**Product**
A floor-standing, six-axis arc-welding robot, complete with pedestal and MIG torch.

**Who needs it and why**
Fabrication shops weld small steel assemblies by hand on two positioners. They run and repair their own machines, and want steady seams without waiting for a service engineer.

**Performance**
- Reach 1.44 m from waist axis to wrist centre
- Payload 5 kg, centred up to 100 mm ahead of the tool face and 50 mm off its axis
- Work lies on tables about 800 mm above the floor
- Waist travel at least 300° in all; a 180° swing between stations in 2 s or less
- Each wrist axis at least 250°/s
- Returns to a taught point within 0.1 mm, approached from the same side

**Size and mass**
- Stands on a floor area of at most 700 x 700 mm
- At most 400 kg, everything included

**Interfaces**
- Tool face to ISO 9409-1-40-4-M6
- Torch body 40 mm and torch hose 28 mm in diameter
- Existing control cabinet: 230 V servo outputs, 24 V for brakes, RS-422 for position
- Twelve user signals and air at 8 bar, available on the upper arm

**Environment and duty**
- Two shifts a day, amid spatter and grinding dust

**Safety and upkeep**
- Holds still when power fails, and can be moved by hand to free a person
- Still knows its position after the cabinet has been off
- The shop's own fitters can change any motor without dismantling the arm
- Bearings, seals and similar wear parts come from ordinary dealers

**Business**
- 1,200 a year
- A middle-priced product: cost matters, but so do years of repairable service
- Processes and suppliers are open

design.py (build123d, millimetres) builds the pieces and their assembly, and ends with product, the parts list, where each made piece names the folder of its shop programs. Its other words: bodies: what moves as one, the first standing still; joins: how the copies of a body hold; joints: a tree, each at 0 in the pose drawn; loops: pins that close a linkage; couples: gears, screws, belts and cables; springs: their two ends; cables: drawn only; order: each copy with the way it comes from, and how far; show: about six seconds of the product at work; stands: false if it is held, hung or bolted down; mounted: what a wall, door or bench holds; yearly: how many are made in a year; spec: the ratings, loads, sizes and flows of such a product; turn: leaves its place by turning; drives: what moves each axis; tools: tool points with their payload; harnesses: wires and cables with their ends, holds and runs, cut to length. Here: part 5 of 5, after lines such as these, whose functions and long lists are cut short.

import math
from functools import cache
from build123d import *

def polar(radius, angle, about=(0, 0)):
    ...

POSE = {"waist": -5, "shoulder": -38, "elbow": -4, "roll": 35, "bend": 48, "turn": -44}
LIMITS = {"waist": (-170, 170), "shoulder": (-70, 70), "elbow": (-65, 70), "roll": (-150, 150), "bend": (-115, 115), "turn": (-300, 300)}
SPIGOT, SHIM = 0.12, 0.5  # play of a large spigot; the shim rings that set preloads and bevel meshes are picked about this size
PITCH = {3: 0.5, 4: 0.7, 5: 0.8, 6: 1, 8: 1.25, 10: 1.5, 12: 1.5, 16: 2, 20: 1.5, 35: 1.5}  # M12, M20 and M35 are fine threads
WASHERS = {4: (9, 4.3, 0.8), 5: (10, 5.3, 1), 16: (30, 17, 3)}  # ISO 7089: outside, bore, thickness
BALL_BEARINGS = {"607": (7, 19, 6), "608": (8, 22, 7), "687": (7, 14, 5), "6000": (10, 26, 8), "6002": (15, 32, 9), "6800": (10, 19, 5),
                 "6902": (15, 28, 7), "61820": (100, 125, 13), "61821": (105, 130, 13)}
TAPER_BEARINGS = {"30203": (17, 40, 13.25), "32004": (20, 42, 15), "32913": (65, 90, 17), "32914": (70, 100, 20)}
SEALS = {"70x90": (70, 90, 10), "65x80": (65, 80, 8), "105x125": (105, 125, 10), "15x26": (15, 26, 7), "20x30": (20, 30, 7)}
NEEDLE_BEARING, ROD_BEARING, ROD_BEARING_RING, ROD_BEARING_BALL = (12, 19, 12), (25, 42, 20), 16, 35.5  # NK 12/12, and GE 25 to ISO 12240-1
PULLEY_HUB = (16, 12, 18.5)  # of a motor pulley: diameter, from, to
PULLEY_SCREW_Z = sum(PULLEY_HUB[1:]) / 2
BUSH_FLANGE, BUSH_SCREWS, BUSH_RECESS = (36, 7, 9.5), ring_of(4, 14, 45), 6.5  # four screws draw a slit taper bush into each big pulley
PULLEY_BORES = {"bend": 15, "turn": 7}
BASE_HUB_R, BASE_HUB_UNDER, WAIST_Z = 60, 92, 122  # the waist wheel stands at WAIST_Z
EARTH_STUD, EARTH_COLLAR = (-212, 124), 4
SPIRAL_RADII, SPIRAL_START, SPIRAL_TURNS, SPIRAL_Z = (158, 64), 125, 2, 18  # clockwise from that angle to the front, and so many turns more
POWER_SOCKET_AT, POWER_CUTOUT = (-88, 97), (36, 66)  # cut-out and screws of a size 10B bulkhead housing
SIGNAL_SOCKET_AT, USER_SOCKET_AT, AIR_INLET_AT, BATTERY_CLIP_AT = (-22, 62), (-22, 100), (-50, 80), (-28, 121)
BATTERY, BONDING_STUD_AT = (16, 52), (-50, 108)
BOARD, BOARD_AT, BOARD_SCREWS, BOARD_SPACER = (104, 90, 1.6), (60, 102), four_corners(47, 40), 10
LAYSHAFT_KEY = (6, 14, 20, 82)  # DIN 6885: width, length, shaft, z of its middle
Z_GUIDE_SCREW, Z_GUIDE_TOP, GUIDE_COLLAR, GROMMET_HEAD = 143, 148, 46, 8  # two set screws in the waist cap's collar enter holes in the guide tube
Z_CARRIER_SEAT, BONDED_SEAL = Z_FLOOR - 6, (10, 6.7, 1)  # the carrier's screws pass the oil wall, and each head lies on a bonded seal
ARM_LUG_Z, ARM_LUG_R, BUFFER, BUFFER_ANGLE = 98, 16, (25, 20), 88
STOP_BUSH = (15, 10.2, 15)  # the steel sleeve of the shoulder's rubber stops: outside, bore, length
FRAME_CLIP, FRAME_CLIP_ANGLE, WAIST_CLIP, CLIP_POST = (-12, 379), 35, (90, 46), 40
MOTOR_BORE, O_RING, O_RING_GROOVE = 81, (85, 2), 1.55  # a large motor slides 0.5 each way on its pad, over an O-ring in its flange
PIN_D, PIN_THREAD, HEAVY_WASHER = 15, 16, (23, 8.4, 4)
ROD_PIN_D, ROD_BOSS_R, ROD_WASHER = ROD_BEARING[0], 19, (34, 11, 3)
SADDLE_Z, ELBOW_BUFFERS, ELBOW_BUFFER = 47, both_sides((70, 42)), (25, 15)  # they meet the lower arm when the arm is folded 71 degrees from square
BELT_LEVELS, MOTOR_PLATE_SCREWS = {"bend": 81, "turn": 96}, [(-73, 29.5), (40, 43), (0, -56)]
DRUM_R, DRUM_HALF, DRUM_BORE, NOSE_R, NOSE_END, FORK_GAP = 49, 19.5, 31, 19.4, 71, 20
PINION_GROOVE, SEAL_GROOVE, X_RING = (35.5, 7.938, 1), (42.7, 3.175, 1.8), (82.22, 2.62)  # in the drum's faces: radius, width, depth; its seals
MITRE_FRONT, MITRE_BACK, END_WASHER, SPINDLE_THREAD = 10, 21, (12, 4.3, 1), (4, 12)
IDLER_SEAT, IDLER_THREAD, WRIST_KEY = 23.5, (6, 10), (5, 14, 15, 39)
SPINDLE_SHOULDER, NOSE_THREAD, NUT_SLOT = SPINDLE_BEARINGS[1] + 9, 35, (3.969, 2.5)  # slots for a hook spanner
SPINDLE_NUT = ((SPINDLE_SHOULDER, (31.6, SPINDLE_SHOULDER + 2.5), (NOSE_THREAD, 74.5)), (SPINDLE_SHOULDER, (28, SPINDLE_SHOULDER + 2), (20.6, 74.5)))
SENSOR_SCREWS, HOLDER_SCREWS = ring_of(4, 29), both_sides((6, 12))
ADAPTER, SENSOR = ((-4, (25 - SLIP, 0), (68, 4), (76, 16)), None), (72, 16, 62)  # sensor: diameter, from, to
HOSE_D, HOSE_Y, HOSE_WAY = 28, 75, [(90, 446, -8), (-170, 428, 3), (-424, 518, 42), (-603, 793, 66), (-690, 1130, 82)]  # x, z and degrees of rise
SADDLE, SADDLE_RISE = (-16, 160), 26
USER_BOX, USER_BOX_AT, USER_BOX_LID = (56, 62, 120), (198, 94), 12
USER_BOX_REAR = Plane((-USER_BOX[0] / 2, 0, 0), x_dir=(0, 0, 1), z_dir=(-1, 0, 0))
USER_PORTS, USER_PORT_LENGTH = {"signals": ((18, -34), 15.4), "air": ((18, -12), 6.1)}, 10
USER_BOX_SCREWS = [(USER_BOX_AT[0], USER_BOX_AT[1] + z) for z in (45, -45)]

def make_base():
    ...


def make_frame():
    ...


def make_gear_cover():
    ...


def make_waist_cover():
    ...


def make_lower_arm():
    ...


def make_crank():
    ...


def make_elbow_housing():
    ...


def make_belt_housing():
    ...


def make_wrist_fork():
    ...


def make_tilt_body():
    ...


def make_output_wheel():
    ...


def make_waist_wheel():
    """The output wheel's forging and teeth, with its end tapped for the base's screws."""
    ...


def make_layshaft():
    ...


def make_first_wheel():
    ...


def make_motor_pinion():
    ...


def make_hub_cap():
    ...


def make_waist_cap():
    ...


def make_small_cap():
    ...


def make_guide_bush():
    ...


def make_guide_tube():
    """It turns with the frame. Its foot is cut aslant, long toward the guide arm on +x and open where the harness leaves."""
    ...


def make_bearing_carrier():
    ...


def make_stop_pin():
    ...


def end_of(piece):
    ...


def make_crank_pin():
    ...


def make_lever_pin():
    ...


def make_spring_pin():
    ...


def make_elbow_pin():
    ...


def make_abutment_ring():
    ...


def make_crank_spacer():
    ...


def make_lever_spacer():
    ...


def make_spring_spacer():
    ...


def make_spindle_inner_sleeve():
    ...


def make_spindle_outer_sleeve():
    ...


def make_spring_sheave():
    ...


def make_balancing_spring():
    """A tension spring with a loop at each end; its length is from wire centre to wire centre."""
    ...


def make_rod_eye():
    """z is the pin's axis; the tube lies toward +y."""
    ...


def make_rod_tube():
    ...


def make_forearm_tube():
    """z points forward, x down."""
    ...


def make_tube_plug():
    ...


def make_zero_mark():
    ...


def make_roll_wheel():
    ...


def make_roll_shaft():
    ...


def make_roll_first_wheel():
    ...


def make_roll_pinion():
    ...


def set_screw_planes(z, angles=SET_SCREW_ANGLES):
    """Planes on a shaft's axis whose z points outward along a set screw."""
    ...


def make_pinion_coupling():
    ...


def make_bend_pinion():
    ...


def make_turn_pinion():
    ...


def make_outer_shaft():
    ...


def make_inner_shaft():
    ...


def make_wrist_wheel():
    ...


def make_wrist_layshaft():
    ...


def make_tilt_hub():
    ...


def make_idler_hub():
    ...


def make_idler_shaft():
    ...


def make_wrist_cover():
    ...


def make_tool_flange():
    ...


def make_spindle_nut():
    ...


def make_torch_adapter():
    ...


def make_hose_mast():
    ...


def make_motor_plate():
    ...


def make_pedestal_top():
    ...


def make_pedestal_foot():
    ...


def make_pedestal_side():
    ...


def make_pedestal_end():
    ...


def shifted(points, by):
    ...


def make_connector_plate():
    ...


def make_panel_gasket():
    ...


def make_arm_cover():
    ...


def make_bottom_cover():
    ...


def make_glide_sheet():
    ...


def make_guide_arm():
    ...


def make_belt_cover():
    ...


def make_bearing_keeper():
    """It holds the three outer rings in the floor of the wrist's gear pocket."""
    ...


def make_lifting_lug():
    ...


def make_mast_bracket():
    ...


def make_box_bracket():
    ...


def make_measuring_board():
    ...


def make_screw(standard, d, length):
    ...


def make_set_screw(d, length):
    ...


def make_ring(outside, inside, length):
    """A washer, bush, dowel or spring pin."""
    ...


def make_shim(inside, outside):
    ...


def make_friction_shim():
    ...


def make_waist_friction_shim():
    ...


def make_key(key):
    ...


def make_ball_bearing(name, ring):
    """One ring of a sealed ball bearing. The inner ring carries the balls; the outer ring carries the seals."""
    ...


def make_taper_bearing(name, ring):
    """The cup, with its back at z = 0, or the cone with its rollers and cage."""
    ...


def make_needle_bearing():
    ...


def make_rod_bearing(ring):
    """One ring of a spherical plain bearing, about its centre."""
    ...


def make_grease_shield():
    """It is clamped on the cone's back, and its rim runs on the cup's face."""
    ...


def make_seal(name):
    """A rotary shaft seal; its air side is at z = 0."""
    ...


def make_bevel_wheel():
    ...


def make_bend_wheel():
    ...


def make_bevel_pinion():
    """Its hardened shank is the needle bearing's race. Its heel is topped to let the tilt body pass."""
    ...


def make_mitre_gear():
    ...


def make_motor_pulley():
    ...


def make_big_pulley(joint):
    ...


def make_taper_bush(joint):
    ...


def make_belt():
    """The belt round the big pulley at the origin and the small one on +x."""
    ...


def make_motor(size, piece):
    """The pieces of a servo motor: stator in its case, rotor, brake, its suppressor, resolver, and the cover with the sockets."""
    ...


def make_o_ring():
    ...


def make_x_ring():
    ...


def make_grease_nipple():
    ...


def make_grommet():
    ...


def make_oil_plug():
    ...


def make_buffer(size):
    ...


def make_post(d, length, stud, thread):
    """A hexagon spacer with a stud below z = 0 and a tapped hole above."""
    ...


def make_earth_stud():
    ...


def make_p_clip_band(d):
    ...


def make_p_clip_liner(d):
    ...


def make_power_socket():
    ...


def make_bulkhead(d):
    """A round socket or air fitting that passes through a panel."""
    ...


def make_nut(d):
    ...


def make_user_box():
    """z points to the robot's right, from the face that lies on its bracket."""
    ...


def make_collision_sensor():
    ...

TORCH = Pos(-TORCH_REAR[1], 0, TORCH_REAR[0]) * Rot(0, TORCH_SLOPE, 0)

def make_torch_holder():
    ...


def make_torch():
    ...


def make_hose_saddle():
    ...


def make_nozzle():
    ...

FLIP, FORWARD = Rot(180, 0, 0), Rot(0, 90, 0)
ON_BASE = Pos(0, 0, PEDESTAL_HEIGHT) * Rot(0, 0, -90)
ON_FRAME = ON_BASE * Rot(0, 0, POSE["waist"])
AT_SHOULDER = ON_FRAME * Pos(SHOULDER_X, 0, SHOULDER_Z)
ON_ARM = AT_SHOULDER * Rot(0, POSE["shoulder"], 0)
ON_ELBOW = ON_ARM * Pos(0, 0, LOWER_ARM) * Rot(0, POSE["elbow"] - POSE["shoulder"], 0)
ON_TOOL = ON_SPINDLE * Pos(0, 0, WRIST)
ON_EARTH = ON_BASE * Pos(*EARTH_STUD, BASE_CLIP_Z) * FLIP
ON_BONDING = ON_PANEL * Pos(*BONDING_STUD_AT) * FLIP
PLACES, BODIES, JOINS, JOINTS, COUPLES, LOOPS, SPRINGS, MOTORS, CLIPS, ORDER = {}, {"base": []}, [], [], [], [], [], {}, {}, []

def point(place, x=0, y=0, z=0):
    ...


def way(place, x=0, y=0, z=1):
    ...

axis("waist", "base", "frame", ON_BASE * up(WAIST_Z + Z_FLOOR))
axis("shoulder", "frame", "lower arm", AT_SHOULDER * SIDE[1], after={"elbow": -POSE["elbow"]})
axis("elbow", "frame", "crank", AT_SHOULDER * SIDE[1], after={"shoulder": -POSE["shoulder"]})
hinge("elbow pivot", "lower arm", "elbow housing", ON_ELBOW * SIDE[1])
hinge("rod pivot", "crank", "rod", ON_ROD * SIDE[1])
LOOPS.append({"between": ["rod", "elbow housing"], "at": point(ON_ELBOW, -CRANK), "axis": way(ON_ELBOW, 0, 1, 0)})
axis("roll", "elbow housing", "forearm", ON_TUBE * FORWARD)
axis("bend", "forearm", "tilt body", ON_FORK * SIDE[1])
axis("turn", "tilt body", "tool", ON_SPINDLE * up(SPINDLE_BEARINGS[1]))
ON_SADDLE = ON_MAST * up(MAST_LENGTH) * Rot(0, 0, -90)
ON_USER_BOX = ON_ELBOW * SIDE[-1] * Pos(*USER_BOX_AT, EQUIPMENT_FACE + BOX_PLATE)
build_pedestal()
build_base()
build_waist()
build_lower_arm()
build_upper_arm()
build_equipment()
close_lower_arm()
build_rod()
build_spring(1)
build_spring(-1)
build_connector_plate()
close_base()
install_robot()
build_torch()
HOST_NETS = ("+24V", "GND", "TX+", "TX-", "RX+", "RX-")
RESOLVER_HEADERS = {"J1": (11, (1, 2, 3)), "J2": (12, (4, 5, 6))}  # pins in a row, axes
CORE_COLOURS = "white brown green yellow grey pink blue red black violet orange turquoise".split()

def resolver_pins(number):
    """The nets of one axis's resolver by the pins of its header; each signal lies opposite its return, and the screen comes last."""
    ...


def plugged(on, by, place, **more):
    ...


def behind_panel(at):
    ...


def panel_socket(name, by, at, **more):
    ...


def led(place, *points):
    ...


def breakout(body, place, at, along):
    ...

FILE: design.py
def manipulator_harness():
    ports = {name: ON_USER_BOX * USER_BOX_REAR.location * Pos(*at, USER_PORT_LENGTH) for name, (at, _) in USER_PORTS.items()}
    ends = {"power": panel_socket("Power socket-1", "heavy-duty 42", POWER_SOCKET_AT, amps=10),
            "user": panel_socket("Signal socket-2", "M23 12", USER_SOCKET_AT, keyed="key at 20 degrees"),
            "inlet": plugged("Air inlet-1", "fitting", behind_panel(AIR_INLET_AT)), "signals": plugged("User box-1", "M12 12", ports["signals"]),
            "air": plugged("User box-1", "fitting", ports["air"]), **{ref: {"board": "Measuring board-1", "ref": ref, "fitted_in_place": True} for ref in RESOLVER_HEADERS}}
    for name, number, stud, out in (("earth", 1, ON_EARTH, way(ON_BASE, -1, 0, 0)), ("bond", 2, ON_BONDING, way(ON_BONDING, -0.5, -0.866, 0))):
        ends[name] = {"on": f"Earth stud-{number}", "by": "ring M5", "at": point(stud, z=EARTH_COLLAR), "out": out, "row": way(stud)}
    for name, at in (("earth splice", (-250, 85, 75)), ("brake splice", (-250, 60, 85))):
        ends[name] = {"by": "splice", "at": point(ON_BASE, *at), "along": way(ON_BASE, 1, 0, 0)}
    earth, feed = "AWG14 green-yellow PTFE 600 V", "AWG20 red PTFE 600 V"
    wires = [["PE", "power.PE", "earth splice.1", earth, 0], ["PE", "earth splice.1", "earth.1", earth, 0], ["PE", "earth splice.1", "bond.1", earth, 0],
             ["BRAKE", "power.25", "brake splice.1", feed, 3.6]]
    loop = ["power.27", *[f"{joint}.{pin}" for joint in LIMITS for pin in (7, 8)], "power.28"]
    wires += [[f"PTC{k}", *pair, "AWG26 white PTFE 600 V", 0.01] for k, pair in enumerate(zip(loop[::2], loop[1::2]))]
    cables = [{"kind": "black PU hose 6x4", "d": 6, "from": "inlet", "to": "air"},
              {"kind": "12x0.14 screened robot cable", "d": 6.3, "from": "user", "to": "signals",
               "cores": [[f"USER{pin}", str(pin), str(pin), colour, 0.25] for pin, colour in enumerate(CORE_COLOURS, 1)]}]
    for number, joint in enumerate(LIMITS, 1):
        motor, main = MOTORS[joint], number in RESOLVER_HEADERS["J1"][1]
        sizes, first = motor["sizes"], 4 * (number - 1)
        for name, plug, at, exit_way in zip((joint, f"{joint} resolver"), ("M17 8", "M12 8"), sizes["sockets"], PLUG_EXITS.get(joint, (None, None))):
            socket = Rot(0, 0, sizes["box"]) * Pos(*at, sizes["body"]) * FLIP if main else Pos(*at, sizes["length"])
            ends[name] = plugged(motor["cover"], plug, motor["place"] * socket, keyed=f"insert coded {number}", **({} if main else {"exit": way(ON_ELBOW, *exit_way)}))
        wires += [[f"{phase}{number}", f"power.{first + pin}", f"{joint}.{pin}", f"AWG20 {colour} PTFE 600 V", 3.5 if main else 1.2]
                  for pin, (phase, colour) in enumerate(zip("UVW", ("brown", "black", "grey")), 1)]
        wires += [["PE", "earth splice.1", f"{joint}.4", "AWG20 green-yellow PTFE 600 V", 0], ["BRAKE", "brake splice.1", f"{joint}.5", "AWG24 red PTFE 600 V", 0.6],
                  [f"BRAKE_RETURN{number}", f"power.{first + 4}", f"{joint}.6", "AWG24 blue PTFE 600 V", 0.6]]
        cores = [[net, str(pin), str(k + 1), colour, 0.02] for k, ((pin, net), colour) in enumerate(zip(resolver_pins(number).items(), CORE_COLOURS[:6] + ["black"]))]
        cables.append({"kind": "7x0.14 screened robot cable", "d": 5, "from": "J1" if main else "J2", "to": f"{joint} resolver", "cores": cores})
    bare = [["J1", 240, *led(ON_BASE, (-272, -50, 28), (-255, 20, 25)), "base"], ["J2", 200, *led(ON_BASE, (-278, -20, 38), (-255, 25, 34)), "base"],
            ["user", 188, *led(ON_BASE, (-262, 28, 52)), "base"], ["inlet", 186, *led(ON_BASE, (-268, 42, 34)), "base"], ["box", 99, "signals"], ["box", 140, "air"],
            ["power", 54, "tail"], ["tail", 35, "earth splice"], ["tail", 40, "brake splice"], ["tail", 100, *led(ON_BASE, (-262, 105, 48)), "earth"],
            ["tail", 95, *led(ON_BASE, (-270, 72, 115)), "bond"],
            ["deck", 325, *led(ON_FRAME, (-185, -105, 272), (-140, -165, 255), (-65, -195, 255)), "elbow resolver"],
            ["behind motor", 115, *led(ON_FRAME, (-236, 92, 280)), "waist resolver"],
            ["behind motor", 320, *led(ON_FRAME, (-205, 165, 255), (-140, 188, 268), (-95, 198, 285)), "shoulder resolver"],
            ["under motors", 150, *led(ON_ELBOW, (-325, -68, 35)), "roll resolver"], ["under motors", 165, *led(ON_ELBOW, (-320, -5, 35)), "bend resolver"],
            ["under motors", 220, *led(ON_ELBOW, (-335, -25, 60)), "turn resolver"]]
    # From the grommet down to the guide arm's clip the trunk turns with the frame. From there to the base's clip it lies on the glide sheet
    # as a flat spiral, which winds and unwinds like a clock's spring: the waist bends it and does not twist it.
    sweep, (outer, inner), count = SPIRAL_START + 360 * SPIRAL_TURNS - POSE["waist"], SPIRAL_RADII, 24
    spiral = [(*polar(outer + (inner - outer) * k / count, SPIRAL_START - sweep * k / count), SPIRAL_Z) for k in range(count)]
    braided = [["tail", 125, *led(ON_BASE, (-248, 50, 38)), "base", 1720, *led(ON_BASE, *spiral), "guide",
                356, *led(ON_FRAME, (51, -38, 27), (20, -48, 29), (-6, -38, 36), (-13, -12, 57), (-3, -1, 80), (0, 0, 106)), "grommet"],
               ["grommet", 128, *led(ON_FRAME, (-12, -4, 303), (-50, -18, 312)), "frame main", 43, "deck"],
               ["deck", 305, *led(ON_FRAME, (-185, -105, 285), (-140, -160, 280), (-85, -185, 283)), "elbow"],
               ["deck", 205, *led(ON_FRAME, (-215, -30, 285)), "behind motor"], ["behind motor", 105, *led(ON_FRAME, (-226, 108, 272)), "waist"],
               ["behind motor", 310, *led(ON_FRAME, (-205, 160, 245), (-140, 178, 245), (-72, 188, 256)), "shoulder"],
               ["grommet", 117, *led(ON_FRAME, (-18, 20, 320)), "frame arm",
                511, *led(AT_SHOULDER, (-60, 32, -62), (-8, 28, -5)), *led(ON_ARM, (12, 28, 110)), "arm low", 170, "arm high",
                360, *led(ON_ARM, (14, -22, 550)), *led(ON_ELBOW, (-12, -22, 2), (-70, -38, -2)), "lever", 112, *led(ON_ELBOW, (-200, -46, 28)), "under motors"],
               ["under motors", 150, *led(ON_ELBOW, (-325, -42, 28)), "roll"], ["under motors", 190, *led(ON_ELBOW, (-320, 20, 25)), "bend"],
               ["under motors", 220, *led(ON_ELBOW, (-330, 0, 60)), "turn"],
               ["lever", 390, *led(ON_ELBOW, (-200, -58, 42), (-220, -95, 55), (-180, -128, 60), (-60, -105, 56)), "box"]]
    return {"name": "Manipulator", "after": "@hose mast", "ends": ends, "wires": wires, "cables": cables,
            "holds": {**{name: clip for name, clip in CLIPS.items() if name != "battery"}, "deck": breakout("frame", ON_FRAME, (-135, -48, 301), (-0.94, -0.34, 0)),
                      "grommet": {"by": "Grommet-1", "at": point(ON_FRAME, z=WAIST_Z + Z_GUIDE_TOP + GROMMET_HEAD / 2), "along": way(ON_FRAME)},
                      "tail": breakout("base", ON_BASE, (-280, 74, 68), (0.67, -0.4, -0.62)),
                      "behind motor": breakout("frame", ON_FRAME, (-232, 70, 258), (0, 1, 0)), "under motors": breakout("elbow housing", ON_ELBOW, (-250, -38, 32), (-1, 0, 0))},
            "runs": bare + [{"via": via, "cover": "braid"} for via in braided]}


def panel_harnesses():
    board, last_screw = {"board": "Measuring board-1"}, f"Cap screw M3x8-{len(PLACES['Cap screw M3x8'])}"
    return [{"name": "Controller link", "after": last_screw,
             "ends": {"socket": panel_socket("Signal socket-1", "M23 12", SIGNAL_SOCKET_AT, keyed="key at 0 degrees"), "board": {**board, "ref": "J3"}},
             "runs": [{"via": ["socket", 65, "board"], "cover": "twisted"}],
             "wires": [[net, f"socket.{pin}", f"board.{pin}", f"AWG24 {colour} PTFE", 0.2] for pin, (net, colour) in enumerate(zip(HOST_NETS, CORE_COLOURS), 1)]},
            {"name": "Battery leads", "after": last_screw,
             "ends": {"cell": plugged("Battery-1", "lead", PLACES["Battery"][0] * FLIP), "board": {**board, "ref": "J4"}}, "runs": [["cell", 90, "board"]],
             "wires": [["VBAT", "cell.1", "board.1", "AWG26 red", 0.05], ["GND", "cell.2", "board.2", "AWG26 black", 0.05]]}]

PLUG_EXITS = {"roll": [(0, 0, -1)] * 2, "bend": [(0, -0.259, -0.966)] * 2, "turn": [(0, -0.259, -0.966)] * 2}
HARNESSES = [manipulator_harness(), *panel_harnesses()]
TORCH_HOSE = {"d": HOSE_D, "finish": "#3a3420 plastic", "through": [
    ["tool", point(ON_TOOL * TORCH), way(ON_TOOL * TORCH, z=-1)],
    *[["elbow housing", point(ON_SADDLE, x, 0, SADDLE_RISE), way(ON_SADDLE, -1, 0, 0)] for x in SADDLE[::-1]],
    *[["elbow housing", point(ON_ELBOW, x, HOSE_Y, z), way(ON_ELBOW * Rot(0, rise, 0), -1, 0, 0)] for x, z, rise in HOSE_WAY]]}


# ================================================================ the product
ORANGE, BLACK, STEEL = "#e8681c paint", "#1e1a18 paint", "ground steel"
IRON, DUCTILE, A356, AL6061 = "cast iron", "ductile iron", "aluminium A356", "aluminium 6061-T6"
S235, S355, C45, GEAR_STEEL, ALLOY_STEEL = "mild steel S235", "structural steel S355", "steel C45", "case-hardening steel 16MnCr5", "alloy steel 42CrMo4"
MADE = [
    (S235, BLACK, "Pedestal foot, Pedestal side, Pedestal end, Pedestal top"),
    (S355, BLACK, "Mast bracket"),
    (IRON, ORANGE, "Base, Frame, Waist cover, Gear cover"),
    (DUCTILE, ORANGE, "Crank"),
    (A356, ORANGE, "Lower arm, Elbow housing, Belt housing, Wrist fork, Tilt body"),  # ordered from the foundry in T6
    (AL6061, ORANGE, "Hub cap, Waist cap, Small cap, Motor plate, Wrist cover, Zero mark"),
    (S235, ORANGE, "Connector plate, Arm cover, Bottom cover, Belt cover, Rod tube, Rod eye, Box bracket"),
    (S355, "steel", "Bearing keeper"),
    (S235, "zinc steel", "Guide tube, Guide arm"),
    (S235, "#a08a3c zinc steel", "Lifting lug"),
    (C45, ORANGE, "Bearing carrier, Lever spacer, Elbow pin"),
    (C45, "zinc steel", "Spring pin, Crank spacer, Spring spacer, Abutment ring, Spindle nut"),
    (ALLOY_STEEL, ORANGE, "Stop pin, Crank pin, Lever pin"),
    (C45, "steel", "Tube plug, Spindle inner sleeve, Spindle outer sleeve, Outer shaft, Inner shaft, Idler hub"),
    (S355, ORANGE, "Forearm tube"),
    (GEAR_STEEL, "steel", "Output wheel, Waist wheel, Layshaft, Motor pinion"),
    (ALLOY_STEEL, "steel", "First wheel, Roll wheel, Roll shaft, Roll first wheel, Roll pinion, Bend pinion, Turn pinion, Wrist wheel, Wrist layshaft, Tilt hub, Idler shaft, Pinion coupling"),
    (ALLOY_STEEL, "nickel", "Tool flange"),
    ("phosphor bronze", "bronze", "Spring sheave"),
    ("acetal (POM)", "white plastic", "Guide bush"),
    ("PET", "white plastic", "Glide sheet"),
    ("spring steel", ORANGE, "Balancing spring"),
    ("rubber NBR", "black rubber", "Panel gasket"),
    ("FR4", "green plastic", "Measuring board"),
    (AL6061, "#c8a860 anodised aluminium", "Torch adapter"),
    (AL6061, BLACK, "Hose mast"),
]


def thread(d, start, end, male=False, at=(0, 0)):
    return {"male": male, "d": d, "pitch": PITCH[d], "from": [*at, start], "to": [*at, end]}


def bought(name, material, finish, grams=None, **more):
    return {"bought": name, "material": material, "finish": finish, **({"grams": grams} if grams else {}), **more}


PIECES = {name: {"folder": name.lower().replace(" ", "_"), "material": material, "finish": finish} for material, finish, names in MADE for name in names.split(", ")}
PIECES["Spindle nut"]["threads"] = [thread(NOSE_THREAD, SPINDLE_NUT[0][1][1], end_of(SPINDLE_NUT), True)]
PIECES["Tilt body"]["threads"] = [{**thread(NOSE_THREAD, 0, 0), "from": [NOSE_END, 0, 0], "to": [SPINDLE_SHOULDER + 1, 0, 0]}]
STANDARDS = {"Cap screw": "ISO4762", "Button screw": "ISO7380", "Hexagon bolt": "ISO4017", "Set screw": "ISO4026", "Washer": "ISO7089", "Nut": "ISO4032", "Dowel": "ISO2338"}
for piece in PLACES:
    kind, _, size = piece.rpartition(" ")
    if kind in STANDARDS:
        PIECES[piece] = {"bought": f"{STANDARDS[kind]} {size}"}
    elif kind.startswith("Bearing ") and piece not in PIECES:
        number = kind.split()[1]
        if number in TAPER_BEARINGS:
            name = "taper roller bearing {}, {} x {} x {}: its {}".format(number, *TAPER_BEARINGS[number], "cup" if size == "outer" else "cone")
        elif number in BALL_BEARINGS:
            name = "sealed ball bearing {}, {} x {} x {}".format(number, *BALL_BEARINGS[number])
        else:
            name = "sealed spherical plain bearing {}, {} x {} x {}, PTFE-lined, without play".format(number, *ROD_BEARING)
        PIECES[piece] = bought(name, "bearing steel 100Cr6", STEEL)
    elif kind == "Seal":
        PIECES[piece] = bought("rotary shaft seal {} x {} x {}, type A, nbr".format(*SEALS[size]), "rubber", "black rubber")
    elif kind in ("Key", "Spring pin") and piece not in PIECES:
        PIECES[piece] = bought(("parallel key DIN 6885 A " if kind == "Key" else "spring pin ISO 8752 ") + size, C45, "steel")
    elif kind == "Shim":
        PIECES[piece] = bought(f"shim ring {size}x{SHIM}, from a set in steps of 0.025", "spring steel", "steel")
    elif kind == "Stop bush":
        PIECES[piece] = bought("rubber-metal bush 10 x 25 x 15", *((C45, "zinc steel") if size == "sleeve" else ("rubber", "black rubber")))
    elif kind.startswith("P-clip"):
        name = f"{kind} mm, band 12 wide, rubber-lined steel, M5"
        PIECES[piece] = bought(name, S235, "zinc steel") if size == "band" else bought(name, "rubber", "black rubber", flexible=True)
for size, rating, masses in (("Waist", "1.1 kW, 5.2 Nm at 2000 rpm, 13 Nm peak, 230 V 3.5 A", (4500, 1950, 900, 120, 480)),
                             ("Main", "1 kW, 4.8 Nm at 2000 rpm, 13 Nm peak, 230 V 3.5 A", (3600, 1500, 900, 120, 480)),
                             ("Wrist", "0.25 kW, 0.8 Nm, 2 Nm peak, 230 V 1.2 A", (1450, 620, 300, 100, 180))):
    name = f"AC servo motor {rating}, with 24 V holding brake, suppressor (diode and 12 V Zener) across its coil, resolver and PTC sensor"
    for piece, grams, material, finish in zip(("stator", "rotor", "brake", "resolver", "cover", "suppressor"), (*masses, 2), (AL6061, C45, C45, C45, A356, "PA6"),
                                              (ORANGE, "steel", "blackened steel", "copper", ORANGE, "black plastic")):
        PIECES[f"{size} motor {piece}"] = bought(name, material, finish, grams)
for piece in "Cap screw M8x25, Cap screw M8x20, Cap screw M6x25, Cap screw M5x12, Cap screw M4x12, Cap screw M3x10, Button screw M4x10".split(", "):
    PIECES[piece]["finish"] = ORANGE  # the arm is sprayed after assembly
for joint, d in PULLEY_BORES.items():
    name = f"timing pulley HTD 3M, 80 teeth, 9 mm belt, with slit taper clamping bush, bore {d}"
    PIECES[f"{joint.title()} pulley"] = bought(name, AL6061, "aluminium", threads=[thread(3, BUSH_RECESS, 0, at=at) for at in BUSH_SCREWS])
    PIECES[f"{joint.title()} taper bush"] = bought(name, C45, "steel")
TORCH_NAME = "MIG robot torch 350 A, 22 degree neck, with gas nozzle and contact tip"
PIECES.update({
    "Heavy washer M8": bought("heavy washer DIN 6340 8.4 x 23 x 4", C45, "zinc steel"),
    "Heavy washer M10": bought("extra large washer 11 x 34 x 3", C45, "zinc steel"),
    "O-ring": bought("O-ring {} x {}, nbr".format(*O_RING), "rubber NBR", "black rubber"),
    "X-ring": bought("X-ring seal {} x {}, fkm".format(*X_RING), "rubber FKM", "black rubber"),
    "Grommet": bought("flanged cable sleeve, bore 20, for a 25 mm tube, nbr", "rubber NBR", "black rubber"),
    "Friction shim": bought("diamond-coated friction shim 69 x 35 x 0.2, friction 0.5", "spring steel", "nickel"),
    "Waist friction shim": bought("diamond-coated friction shim 69 x 35 x 0.2 with ten holes, friction 0.5", "spring steel", "nickel"),
    "Bonded seal M6": bought("bonded sealing washer 6.7 x 10 x 1, steel with nbr lip", S235, "zinc steel"),
    "Large washer M4": bought("large washer ISO 7093 4.3 x 12 x 1", C45, "zinc steel"),
    "Grease shield": bought("sheet steel sealing ring, form AV, for size 32004", "galvanised steel DX51D", "zinc steel"),
    "Grease nipple": bought("flush drive-in grease nipple for a 6 mm hole", "brass C360", "brass"),
    "Needle bearing": bought("needle roller bearing NK 12/12 without inner ring, {} x {} x {}".format(*NEEDLE_BEARING), "bearing steel 100Cr6", STEEL),
    "Oil plug": bought("screw plug DIN 908 M12x1.5 with sealing ring", S235, "zinc steel", threads=[thread(12, 0, -10, True)]),
    "Buffer": bought("rubber stop buffer 25 x 20 with stud M6", "rubber", "black rubber", 20, threads=[thread(6, 0, -9, True)]),
    "Elbow buffer": bought("polyurethane stop buffer 25 x 15, 90 Shore A, with stud M6", "TPU", "black rubber", 17, threads=[thread(6, 0, -9, True)]),
    "Clip post": bought("hexagon spacer 40 long, stud M6, tapped M5", S235, "zinc steel", threads=[thread(6, 0, -9, True), thread(5, CLIP_POST, CLIP_POST - 12)]),
    "Board spacer": bought("hexagon spacer M3 x 10, male and female", "brass C360", "brass", threads=[thread(3, 0, -4.5, True), thread(3, BOARD_SPACER, BOARD_SPACER - 7.2)]),
    "Earth stud": bought("earthing stud M5 with hexagon collar", "brass C360", "brass", threads=[thread(5, 0, -8, True), thread(5, EARTH_COLLAR, 14, True)]),
    "End plug": bought("sealing end cap 24 x 4, nbr on a steel case", "rubber NBR", "black rubber"),
    "Bevel wheel": bought("hardened straight bevel gear, module 1, 75 teeth, bore 15 with keyway", GEAR_STEEL, "blackened steel"),
    "Bend wheel": bought("hardened straight bevel ring gear, module 1, 75 teeth, bore 25, drilled for four screws and a pin", GEAR_STEEL, "blackened steel"),
    "Bevel pinion": bought("hardened straight bevel pinion shaft, module 1, 15 teeth, shank ground to 12 h5", GEAR_STEEL, "blackened steel"),
    "Mitre gear": bought("hardened mitre gear, module 1.5, 18 teeth, bore ground to 10 R6", GEAR_STEEL, "blackened steel"),
    "Motor pulley": bought("timing pulley HTD 3M, 18 teeth, 9 mm belt, bore 8, hub tapped for two set screws", C45, "steel",
                           threads=[{**thread(4, 0, 0), "from": point(plane.location, z=PULLEY_HUB[0] / 2), "to": point(plane.location, z=3)}
                                    for plane in set_screw_planes(PULLEY_SCREW_Z)]),
    "Belt": bought("timing belt round-tooth 3 mm, 9 wide, endless, 282 long, 94 teeth", "rubber", "black rubber", 6, flexible=True),
    "Power socket": bought("heavy-duty bulkhead socket 10B, 42 crimp contacts and leading PE, 250 V 10 A", A356, "grey paint", 160),
    "Signal socket": bought("round bulkhead socket, 12 crimp contacts, 60 V 3 A", "brass C360", "nickel", 40, threads=[thread(20, 0, -14, True)]),
    "Air inlet": bought("bulkhead push-in fitting for 6 mm hose, 10 bar", "brass C360", "nickel", 20, threads=[thread(12, 0, -14, True)]),
    "Panel nut M20": bought("panel nut M20x1.5", "brass C360", "nickel", threads=[thread(20, 0, 4)]),
    "Panel nut M12": bought("panel nut M12x1.5", "brass C360", "nickel", threads=[thread(12, 0, 4)]),
    "Battery": bought("NiMH backup battery 3.6 V 300 mAh, three 1/3 AA cells in a sleeve, with resettable fuse and leads", "PVC", "blue plastic", 25),
    "User box": bought("aluminium terminal box 120 x 56 x 62 for 12 signals and air", A356, ORANGE, 380,
                       threads=[thread(5, 0, 12, at=at) for at in shifted(USER_BOX_SCREWS, [-v for v in USER_BOX_AT])]),
    "Hose saddle": bought("saddle for a 28 mm torch hose, stud M8", "PA6-GF30", "#3a3420 plastic", 190, threads=[thread(8, 0, -14, True)]),
    "Collision sensor": bought("insulated torch mount with spring-loaded collision release", AL6061, "#2a241c paint", 620,
                               threads=[thread(6, SENSOR[2], SENSOR[2] - 14, at=at) for at in HOLDER_SCREWS]),
    "Torch holder": bought("torch holder with clamp for a 40 mm torch body", AL6061, "#2a241c paint", 380),
    "Torch": bought(TORCH_NAME, "brass C360", "#26201a plastic", 950),
    "Nozzle": bought(TORCH_NAME, "copper", "nickel", 130),
})

# At each joint, after the gearing and its losses: rated and peak N m, degrees a second. The ratios are 101 (axes 1 to 3), 56 (roll) and 48.5.
# The controller limits the current of the bend and turn motors to what the wrist's gears bear.
DRIVES = {"waist": (440, 1100, 120), "shoulder": (440, 1100, 120), "elbow": (440, 1100, 120), "roll": (38, 95, 280), "bend": (30, 60, 280), "turn": (8, 16, 280)}


def to_pose(seconds, **angles):
    return {"move": {name: angle - POSE[name] for name, angle in angles.items()}, "seconds": seconds}


if __name__ == "__main__":
    assembly = Compound(children=[
        *[place * make_pedestal_foot() for place in PLACES["Pedestal foot"]],  # Pedestal foot
        *[place * make_pedestal_side() for place in PLACES["Pedestal side"]],  # Pedestal side
        *[place * make_pedestal_end() for place in PLACES["Pedestal end"]],  # Pedestal end
        *[place * make_pedestal_top() for place in PLACES["Pedestal top"]],  # Pedestal top
        *[place * make_base() for place in PLACES["Base"]],  # Base
        *[place * make_stop_pin() for place in PLACES["Stop pin"]],  # Stop pin
        *[place * make_p_clip_band(20) for place in PLACES["P-clip 20 band"]],  # P-clip 20 band
        *[place * make_p_clip_liner(20) for place in PLACES["P-clip 20 liner"]],  # P-clip 20 liner
        *[place * make_p_clip_band(16) for place in PLACES["P-clip 16 band"]],  # P-clip 16 band
        *[place * make_p_clip_liner(16) for place in PLACES["P-clip 16 liner"]],  # P-clip 16 liner
        *[place * make_screw("ISO4762", 5, 10) for place in PLACES["Cap screw M5x10"]],  # Cap screw M5x10
        *[place * make_p_clip_band(12) for place in PLACES["P-clip 12 band"]],  # P-clip 12 band
        *[place * make_p_clip_liner(12) for place in PLACES["P-clip 12 liner"]],  # P-clip 12 liner
        *[place * make_earth_stud() for place in PLACES["Earth stud"]],  # Earth stud
        *[place * make_nut(5) for place in PLACES["Nut M5"]],  # Nut M5
        *[place * make_ring(*WASHERS[16]) for place in PLACES["Washer M16"]],  # Washer M16
        *[place * make_screw("ISO4017", 16, 45) for place in PLACES["Hexagon bolt M16x45"]],  # Hexagon bolt M16x45
        *[place * make_frame() for place in PLACES["Frame"]],  # Frame
        *[place * make_layshaft() for place in PLACES["Layshaft"]],  # Layshaft
        *[place * make_key(LAYSHAFT_KEY) for place in PLACES["Key 6x6x14"]],  # Key 6x6x14
        *[place * make_first_wheel() for place in PLACES["First wheel"]],  # First wheel
        *[place * make_output_wheel() for place in PLACES["Output wheel"]],  # Output wheel
        *[place * make_ring(10, 6, 26) for place in PLACES["Spring pin 10x26"]],  # Spring pin 10x26
        *[place * make_friction_shim() for place in PLACES["Friction shim"]],  # Friction shim
        *[place * make_waist_wheel() for place in PLACES["Waist wheel"]],  # Waist wheel
        *[place * make_waist_friction_shim() for place in PLACES["Waist friction shim"]],  # Waist friction shim
        *[place * make_screw("ISO4762", 10, 50) for place in PLACES["Cap screw M10x50"]],  # Cap screw M10x50
        *[place * make_waist_cover() for place in PLACES["Waist cover"]],  # Waist cover
        *[place * make_seal("70x90") for place in PLACES["Seal 70x90"]],  # Seal 70x90
        *[place * make_taper_bearing("32914", "outer") for place in PLACES["Bearing 32914 outer"]],  # Bearing 32914 outer
        *[place * make_taper_bearing("32914", "inner") for place in PLACES["Bearing 32914 inner"]],  # Bearing 32914 inner
        *[place * make_taper_bearing("30203", "outer") for place in PLACES["Bearing 30203 outer"]],  # Bearing 30203 outer
        *[place * make_taper_bearing("30203", "inner") for place in PLACES["Bearing 30203 inner"]],  # Bearing 30203 inner
        *[place * make_ring(8, 0, 16) for place in PLACES["Dowel 8x16"]],  # Dowel 8x16
        *[place * make_oil_plug() for place in PLACES["Oil plug"]],  # Oil plug
        *[place * make_screw("ISO4762", 8, 25) for place in PLACES["Cap screw M8x25"]],  # Cap screw M8x25
        *[place * make_taper_bearing("32913", "outer") for place in PLACES["Bearing 32913 outer"]],  # Bearing 32913 outer
        *[place * make_taper_bearing("32913", "inner") for place in PLACES["Bearing 32913 inner"]],  # Bearing 32913 inner
        *[place * make_shim(32, 40) for place in PLACES["Shim 32x40"]],  # Shim 32x40
        *[place * make_small_cap() for place in PLACES["Small cap"]],  # Small cap
        *[place * make_screw("ISO4762", 4, 12) for place in PLACES["Cap screw M4x12"]],  # Cap screw M4x12
        *[place * make_ring(*STOP_BUSH) for place in PLACES["Stop bush sleeve"]],  # Stop bush sleeve
        *[place * make_ring(BUFFER[0], STOP_BUSH[0], STOP_BUSH[2] - 1) for place in PLACES["Stop bush rubber"]],  # Stop bush rubber
        *[place * make_screw("ISO4762", 10, 25) for place in PLACES["Cap screw M10x25"]],  # Cap screw M10x25
        *[place * make_screw("ISO4762", 8, 150) for place in PLACES["Cap screw M8x150"]],  # Cap screw M8x150
        *[place * make_waist_cap() for place in PLACES["Waist cap"]],  # Waist cap
        *[place * make_guide_bush() for place in PLACES["Guide bush"]],  # Guide bush
        *[place * make_guide_tube() for place in PLACES["Guide tube"]],  # Guide tube
        *[place * make_guide_arm() for place in PLACES["Guide arm"]],  # Guide arm
        *[place * make_set_screw(5, 10) for place in PLACES["Set screw M5x10"]],  # Set screw M5x10
        *[place * make_grommet() for place in PLACES["Grommet"]],  # Grommet
        *[place * make_seal("65x80") for place in PLACES["Seal 65x80"]],  # Seal 65x80
        *[place * make_shim(80, 90) for place in PLACES["Shim 80x90"]],  # Shim 80x90
        *[place * make_screw("ISO4017", 8, 20) for place in PLACES["Hexagon bolt M8x20"]],  # Hexagon bolt M8x20
        *[place * make_post(6, CLIP_POST, 9, 5) for place in PLACES["Clip post"]],  # Clip post
        *[place * make_motor("waist", "stator") for place in PLACES["Waist motor stator"]],  # Waist motor stator
        *[place * make_motor("waist", "rotor") for place in PLACES["Waist motor rotor"]],  # Waist motor rotor
        *[place * make_motor("waist", "brake") for place in PLACES["Waist motor brake"]],  # Waist motor brake
        *[place * make_motor("waist", "suppressor") for place in PLACES["Waist motor suppressor"]],  # Waist motor suppressor
        *[place * make_motor("waist", "resolver") for place in PLACES["Waist motor resolver"]],  # Waist motor resolver
        *[place * make_motor("waist", "cover") for place in PLACES["Waist motor cover"]],  # Waist motor cover
        *[place * make_seal("20x30") for place in PLACES["Seal 20x30"]],  # Seal 20x30
        *[place * make_motor_pinion() for place in PLACES["Motor pinion"]],  # Motor pinion
        *[place * make_o_ring() for place in PLACES["O-ring"]],  # O-ring
        *[place * make_screw("ISO4762", 8, 20) for place in PLACES["Cap screw M8x20"]],  # Cap screw M8x20
        *[place * make_lower_arm() for place in PLACES["Lower arm"]],  # Lower arm
        *[place * make_crank() for place in PLACES["Crank"]],  # Crank
        *[place * make_bearing_carrier() for place in PLACES["Bearing carrier"]],  # Bearing carrier
        *[place * make_ball_bearing("61820", "outer") for place in PLACES["Bearing 61820 outer"]],  # Bearing 61820 outer
        *[place * make_ball_bearing("61820", "inner") for place in PLACES["Bearing 61820 inner"]],  # Bearing 61820 inner
        *[place * make_taper_bearing("32004", "outer") for place in PLACES["Bearing 32004 outer"]],  # Bearing 32004 outer
        *[place * make_taper_bearing("32004", "inner") for place in PLACES["Bearing 32004 inner"]],  # Bearing 32004 inner
        *[place * make_grease_shield() for place in PLACES["Grease shield"]],  # Grease shield
        *[place * make_ring(*BONDED_SEAL) for place in PLACES["Bonded seal M6"]],  # Bonded seal M6
        *[place * make_screw("ISO4762", 6, 35) for place in PLACES["Cap screw M6x35"]],  # Cap screw M6x35
        *[place * make_gear_cover() for place in PLACES["Gear cover"]],  # Gear cover
        *[place * make_hub_cap() for place in PLACES["Hub cap"]],  # Hub cap
        *[place * make_motor("main", "stator") for place in PLACES["Main motor stator"]],  # Main motor stator
        *[place * make_motor("main", "rotor") for place in PLACES["Main motor rotor"]],  # Main motor rotor
        *[place * make_motor("main", "brake") for place in PLACES["Main motor brake"]],  # Main motor brake
        *[place * make_motor("main", "suppressor") for place in PLACES["Main motor suppressor"]],  # Main motor suppressor
        *[place * make_motor("main", "resolver") for place in PLACES["Main motor resolver"]],  # Main motor resolver
        *[place * make_motor("main", "cover") for place in PLACES["Main motor cover"]],  # Main motor cover
        *[place * make_wrist_fork() for place in PLACES["Wrist fork"]],  # Wrist fork
        *[place * make_tilt_body() for place in PLACES["Tilt body"]],  # Tilt body
        *[place * make_x_ring() for place in PLACES["X-ring"]],  # X-ring
        *[place * make_grease_nipple() for place in PLACES["Grease nipple"]],  # Grease nipple
        *[place * make_tool_flange() for place in PLACES["Tool flange"]],  # Tool flange
        *[place * make_ball_bearing("6002", "outer") for place in PLACES["Bearing 6002 outer"]],  # Bearing 6002 outer
        *[place * make_ball_bearing("6002", "inner") for place in PLACES["Bearing 6002 inner"]],  # Bearing 6002 inner
        *[place * make_spindle_inner_sleeve() for place in PLACES["Spindle inner sleeve"]],  # Spindle inner sleeve
        *[place * make_spindle_outer_sleeve() for place in PLACES["Spindle outer sleeve"]],  # Spindle outer sleeve
        *[place * make_mitre_gear() for place in PLACES["Mitre gear"]],  # Mitre gear
        *[place * make_spindle_nut() for place in PLACES["Spindle nut"]],  # Spindle nut
        *[place * make_shim(27, 32) for place in PLACES["Shim 27x32"]],  # Shim 27x32
        *[place * make_ring(*END_WASHER) for place in PLACES["Large washer M4"]],  # Large washer M4
        *[place * make_screw("ISO7380", 4, 12) for place in PLACES["Button screw M4x12"]],  # Button screw M4x12
        *[place * make_set_screw(4, 4) for place in PLACES["Set screw M4x4"]],  # Set screw M4x4
        *[place * make_tilt_hub() for place in PLACES["Tilt hub"]],  # Tilt hub
        *[place * make_bend_wheel() for place in PLACES["Bend wheel"]],  # Bend wheel
        *[place * make_ring(5, 3, 32) for place in PLACES["Spring pin 5x32"]],  # Spring pin 5x32
        *[place * make_screw("ISO4762", 5, 30) for place in PLACES["Cap screw M5x30"]],  # Cap screw M5x30
        *[place * make_ball_bearing("6800", "outer") for place in PLACES["Bearing 6800 outer"]],  # Bearing 6800 outer
        *[place * make_ball_bearing("6800", "inner") for place in PLACES["Bearing 6800 inner"]],  # Bearing 6800 inner
        *[place * make_ring(5, 3, 16) for place in PLACES["Spring pin 5x16"]],  # Spring pin 5x16
        *[place * make_idler_shaft() for place in PLACES["Idler shaft"]],  # Idler shaft
        *[place * make_idler_hub() for place in PLACES["Idler hub"]],  # Idler hub
        *[place * make_ball_bearing("6902", "outer") for place in PLACES["Bearing 6902 outer"]],  # Bearing 6902 outer
        *[place * make_ball_bearing("6902", "inner") for place in PLACES["Bearing 6902 inner"]],  # Bearing 6902 inner
        *[place * make_wrist_layshaft() for place in PLACES["Wrist layshaft"]],  # Wrist layshaft
        *[place * make_bevel_pinion() for place in PLACES["Bevel pinion"]],  # Bevel pinion
        *[place * make_ball_bearing("6000", "outer") for place in PLACES["Bearing 6000 outer"]],  # Bearing 6000 outer
        *[place * make_ball_bearing("6000", "inner") for place in PLACES["Bearing 6000 inner"]],  # Bearing 6000 inner
        *[place * make_needle_bearing() for place in PLACES["Needle bearing"]],  # Needle bearing
        *[place * make_bearing_keeper() for place in PLACES["Bearing keeper"]],  # Bearing keeper
        *[place * make_wrist_wheel() for place in PLACES["Wrist wheel"]],  # Wrist wheel
        *[place * make_ring(3, 1.8, 18) for place in PLACES["Spring pin 3x18"]],  # Spring pin 3x18
        *[place * make_ball_bearing("687", "outer") for place in PLACES["Bearing 687 outer"]],  # Bearing 687 outer
        *[place * make_ball_bearing("687", "inner") for place in PLACES["Bearing 687 inner"]],  # Bearing 687 inner
        *[place * make_inner_shaft() for place in PLACES["Inner shaft"]],  # Inner shaft
        *[place * make_turn_pinion() for place in PLACES["Turn pinion"]],  # Turn pinion
        *[place * make_key(WRIST_KEY) for place in PLACES["Key 5x5x14"]],  # Key 5x5x14
        *[place * make_bevel_wheel() for place in PLACES["Bevel wheel"]],  # Bevel wheel
        *[place * make_shim(15, 21) for place in PLACES["Shim 15x21"]],  # Shim 15x21
        *[place * make_shim(22, 28) for place in PLACES["Shim 22x28"]],  # Shim 22x28
        *[place * make_wrist_cover() for place in PLACES["Wrist cover"]],  # Wrist cover
        *[place * make_ring(24.25, 0, 4) for place in PLACES["End plug"]],  # End plug
        *[place * make_screw("ISO4762", 3, 10) for place in PLACES["Cap screw M3x10"]],  # Cap screw M3x10
        *[place * make_elbow_housing() for place in PLACES["Elbow housing"]],  # Elbow housing
        *[place * make_seal("105x125") for place in PLACES["Seal 105x125"]],  # Seal 105x125
        *[place * make_ball_bearing("61821", "outer") for place in PLACES["Bearing 61821 outer"]],  # Bearing 61821 outer
        *[place * make_ball_bearing("61821", "inner") for place in PLACES["Bearing 61821 inner"]],  # Bearing 61821 inner
        *[place * make_forearm_tube() for place in PLACES["Forearm tube"]],  # Forearm tube
        *[place * make_abutment_ring() for place in PLACES["Abutment ring"]],  # Abutment ring
        *[place * make_tube_plug() for place in PLACES["Tube plug"]],  # Tube plug
        *[place * make_outer_shaft() for place in PLACES["Outer shaft"]],  # Outer shaft
        *[place * make_bend_pinion() for place in PLACES["Bend pinion"]],  # Bend pinion
        *[place * make_zero_mark() for place in PLACES["Zero mark"]],  # Zero mark
        *[place * make_screw("ISO4762", 6, 25) for place in PLACES["Cap screw M6x25"]],  # Cap screw M6x25
        *[place * make_ball_bearing("608", "outer") for place in PLACES["Bearing 608 outer"]],  # Bearing 608 outer
        *[place * make_ball_bearing("608", "inner") for place in PLACES["Bearing 608 inner"]],  # Bearing 608 inner
        *[place * make_roll_wheel() for place in PLACES["Roll wheel"]],  # Roll wheel
        *[place * make_shim(105, 112) for place in PLACES["Shim 105x112"]],  # Shim 105x112
        *[place * make_screw("ISO4762", 6, 16) for place in PLACES["Cap screw M6x16"]],  # Cap screw M6x16
        *[place * make_roll_shaft() for place in PLACES["Roll shaft"]],  # Roll shaft
        *[place * make_roll_first_wheel() for place in PLACES["Roll first wheel"]],  # Roll first wheel
        *[place * make_ring(5, 0, 14) for place in PLACES["Dowel 5x14"]],  # Dowel 5x14
        *[place * make_belt_housing() for place in PLACES["Belt housing"]],  # Belt housing
        *[place * make_seal("15x26") for place in PLACES["Seal 15x26"]],  # Seal 15x26
        *[place * make_screw("ISO4762", 5, 20) for place in PLACES["Cap screw M5x20"]],  # Cap screw M5x20
        *[place * make_big_pulley("bend") for place in PLACES["Bend pulley"]],  # Bend pulley
        *[place * make_taper_bush("bend") for place in PLACES["Bend taper bush"]],  # Bend taper bush
        *[place * make_belt() for place in PLACES["Belt"]],  # Belt
        *[place * make_big_pulley("turn") for place in PLACES["Turn pulley"]],  # Turn pulley
        *[place * make_taper_bush("turn") for place in PLACES["Turn taper bush"]],  # Turn taper bush
        *[place * make_belt_cover() for place in PLACES["Belt cover"]],  # Belt cover
        *[place * make_motor_plate() for place in PLACES["Motor plate"]],  # Motor plate
        *[place * make_ball_bearing("607", "outer") for place in PLACES["Bearing 607 outer"]],  # Bearing 607 outer
        *[place * make_ball_bearing("607", "inner") for place in PLACES["Bearing 607 inner"]],  # Bearing 607 inner
        *[place * make_screw("ISO4762", 6, 20) for place in PLACES["Cap screw M6x20"]],  # Cap screw M6x20
        *[place * make_motor("wrist", "stator") for place in PLACES["Wrist motor stator"]],  # Wrist motor stator
        *[place * make_motor("wrist", "rotor") for place in PLACES["Wrist motor rotor"]],  # Wrist motor rotor
        *[place * make_motor("wrist", "brake") for place in PLACES["Wrist motor brake"]],  # Wrist motor brake
        *[place * make_motor("wrist", "suppressor") for place in PLACES["Wrist motor suppressor"]],  # Wrist motor suppressor
        *[place * make_motor("wrist", "resolver") for place in PLACES["Wrist motor resolver"]],  # Wrist motor resolver
        *[place * make_motor("wrist", "cover") for place in PLACES["Wrist motor cover"]],  # Wrist motor cover
        *[place * make_pinion_coupling() for place in PLACES["Pinion coupling"]],  # Pinion coupling
        *[place * make_roll_pinion() for place in PLACES["Roll pinion"]],  # Roll pinion
        *[place * make_motor_pulley() for place in PLACES["Motor pulley"]],  # Motor pulley
        *[place * make_ring(*WASHERS[4]) for place in PLACES["Washer M4"]],  # Washer M4
        *[place * make_screw("ISO4762", 4, 16) for place in PLACES["Cap screw M4x16"]],  # Cap screw M4x16
        *[place * make_buffer(ELBOW_BUFFER) for place in PLACES["Elbow buffer"]],  # Elbow buffer
        *[place * make_buffer(BUFFER) for place in PLACES["Buffer"]],  # Buffer
        *[place * make_elbow_pin() for place in PLACES["Elbow pin"]],  # Elbow pin
        *[place * make_shim(20, 26) for place in PLACES["Shim 20x26"]],  # Shim 20x26
        *[place * make_screw("ISO4762", 5, 12) for place in PLACES["Cap screw M5x12"]],  # Cap screw M5x12
        *[place * make_box_bracket() for place in PLACES["Box bracket"]],  # Box bracket
        *[place * make_user_box() for place in PLACES["User box"]],  # User box
        *[place * make_ring(*WASHERS[5]) for place in PLACES["Washer M5"]],  # Washer M5
        *[place * make_screw("ISO4762", 5, 8) for place in PLACES["Cap screw M5x8"]],  # Cap screw M5x8
        *[place * make_mast_bracket() for place in PLACES["Mast bracket"]],  # Mast bracket
        *[place * make_hose_mast() for place in PLACES["Hose mast"]],  # Hose mast
        *[place * make_hose_saddle() for place in PLACES["Hose saddle"]],  # Hose saddle
        *[place * make_screw("ISO4017", 8, 16) for place in PLACES["Hexagon bolt M8x16"]],  # Hexagon bolt M8x16
        *[place * make_arm_cover() for place in PLACES["Arm cover"]],  # Arm cover
        *[place * make_screw("ISO7380", 4, 10) for place in PLACES["Button screw M4x10"]],  # Button screw M4x10
        *[place * make_rod_tube() for place in PLACES["Rod tube"]],  # Rod tube
        *[place * make_rod_eye() for place in PLACES["Rod eye"]],  # Rod eye

        *[place * make_rod_bearing("outer") for place in PLACES["Bearing GE25 outer"]],  # Bearing GE25 outer
        *[place * make_rod_bearing("inner") for place in PLACES["Bearing GE25 inner"]],  # Bearing GE25 inner
        *[place * make_crank_spacer() for place in PLACES["Crank spacer"]],  # Crank spacer
        *[place * make_lever_spacer() for place in PLACES["Lever spacer"]],  # Lever spacer
        *[place * make_shim(25, 35) for place in PLACES["Shim 25x35"]],  # Shim 25x35
        *[place * make_crank_pin() for place in PLACES["Crank pin"]],  # Crank pin
        *[place * make_ring(*ROD_WASHER) for place in PLACES["Heavy washer M10"]],  # Heavy washer M10
        *[place * make_screw("ISO4017", 10, 20) for place in PLACES["Hexagon bolt M10x20"]],  # Hexagon bolt M10x20
        *[place * make_ring(*HEAVY_WASHER) for place in PLACES["Heavy washer M8"]],  # Heavy washer M8
        *[place * make_lever_pin() for place in PLACES["Lever pin"]],  # Lever pin
        *[place * make_balancing_spring() for place in PLACES["Balancing spring"]],  # Balancing spring
        *[place * make_spring_sheave() for place in PLACES["Spring sheave"]],  # Spring sheave
        *[place * make_spring_spacer() for place in PLACES["Spring spacer"]],  # Spring spacer
        *[place * make_spring_pin() for place in PLACES["Spring pin"]],  # Spring pin
        *[place * make_lifting_lug() for place in PLACES["Lifting lug"]],  # Lifting lug
        *[place * make_connector_plate() for place in PLACES["Connector plate"]],  # Connector plate
        *[place * make_power_socket() for place in PLACES["Power socket"]],  # Power socket
        *[place * make_screw("ISO4762", 4, 8) for place in PLACES["Cap screw M4x8"]],  # Cap screw M4x8
        *[place * make_bulkhead(20) for place in PLACES["Signal socket"]],  # Signal socket
        *[place * make_nut(20) for place in PLACES["Panel nut M20"]],  # Panel nut M20
        *[place * make_bulkhead(12) for place in PLACES["Air inlet"]],  # Air inlet
        *[place * make_nut(12) for place in PLACES["Panel nut M12"]],  # Panel nut M12
        *[place * make_ring(BATTERY[0], 0, BATTERY[1]) for place in PLACES["Battery"]],  # Battery
        *[place * make_post(3, BOARD_SPACER, 4.5, 3) for place in PLACES["Board spacer"]],  # Board spacer
        *[place * make_measuring_board() for place in PLACES["Measuring board"]],  # Measuring board
        *[place * make_screw("ISO4762", 3, 8) for place in PLACES["Cap screw M3x8"]],  # Cap screw M3x8
        *[place * make_panel_gasket() for place in PLACES["Panel gasket"]],  # Panel gasket
        *[place * make_bottom_cover() for place in PLACES["Bottom cover"]],  # Bottom cover
        *[place * make_glide_sheet() for place in PLACES["Glide sheet"]],  # Glide sheet
        *[place * make_screw("ISO7380", 5, 12) for place in PLACES["Button screw M5x12"]],  # Button screw M5x12
        *[place * make_ring(6, 0, 16) for place in PLACES["Dowel 6x16"]],  # Dowel 6x16
        *[place * make_torch_adapter() for place in PLACES["Torch adapter"]],  # Torch adapter
        *[place * make_collision_sensor() for place in PLACES["Collision sensor"]],  # Collision sensor
        *[place * make_torch_holder() for place in PLACES["Torch holder"]],  # Torch holder
        *[place * make_torch() for place in PLACES["Torch"]],  # Torch
        *[place * make_nozzle() for place in PLACES["Nozzle"]],  # Nozzle
    ])

product = {
    "name": "Six-axis arc-welding robot on its pedestal",
    "yearly": 1200,
    "pieces": PIECES,
    "bodies": BODIES,
    "joins": JOINS,
    "joints": JOINTS,
    "loops": LOOPS,
    "couples": COUPLES,
    "springs": SPRINGS,
    "drives": [{"joint": joint, "by": [MOTORS[joint]["stator"], MOTORS[joint]["rotor"]], "rated": rated, "peak": peak, "speed": speed, "brake": True,
                **({"with": {"bend": "roll", "turn": "bend"}[joint]} if joint in BELT_LEVELS else {})} for joint, (rated, peak, speed) in DRIVES.items()],
    "tools": [{"on": "Tool flange-1", "at": point(ON_TOOL), "payload_kg": 5}],
    "harnesses": HARNESSES,
    "cables": [TORCH_HOSE],
    "order": ORDER,
    "show": [to_pose(1.5, waist=-85, shoulder=20, elbow=15, roll=0, bend=20, turn=0),
             dict(to_pose(2, waist=-55, shoulder=38, elbow=5, roll=-40, bend=35, turn=40), steady=True),
             to_pose(1.2, waist=20, shoulder=-35, elbow=-20, roll=30, bend=70, turn=-60),
             to_pose(1.2, waist=90, shoulder=25, elbow=20, roll=0, bend=15, turn=0),
             to_pose(1.2, **POSE)],
    "stands": False,
    "mounted": ["Pedestal foot-1"],
    "spec": {"grams": 340000},
}
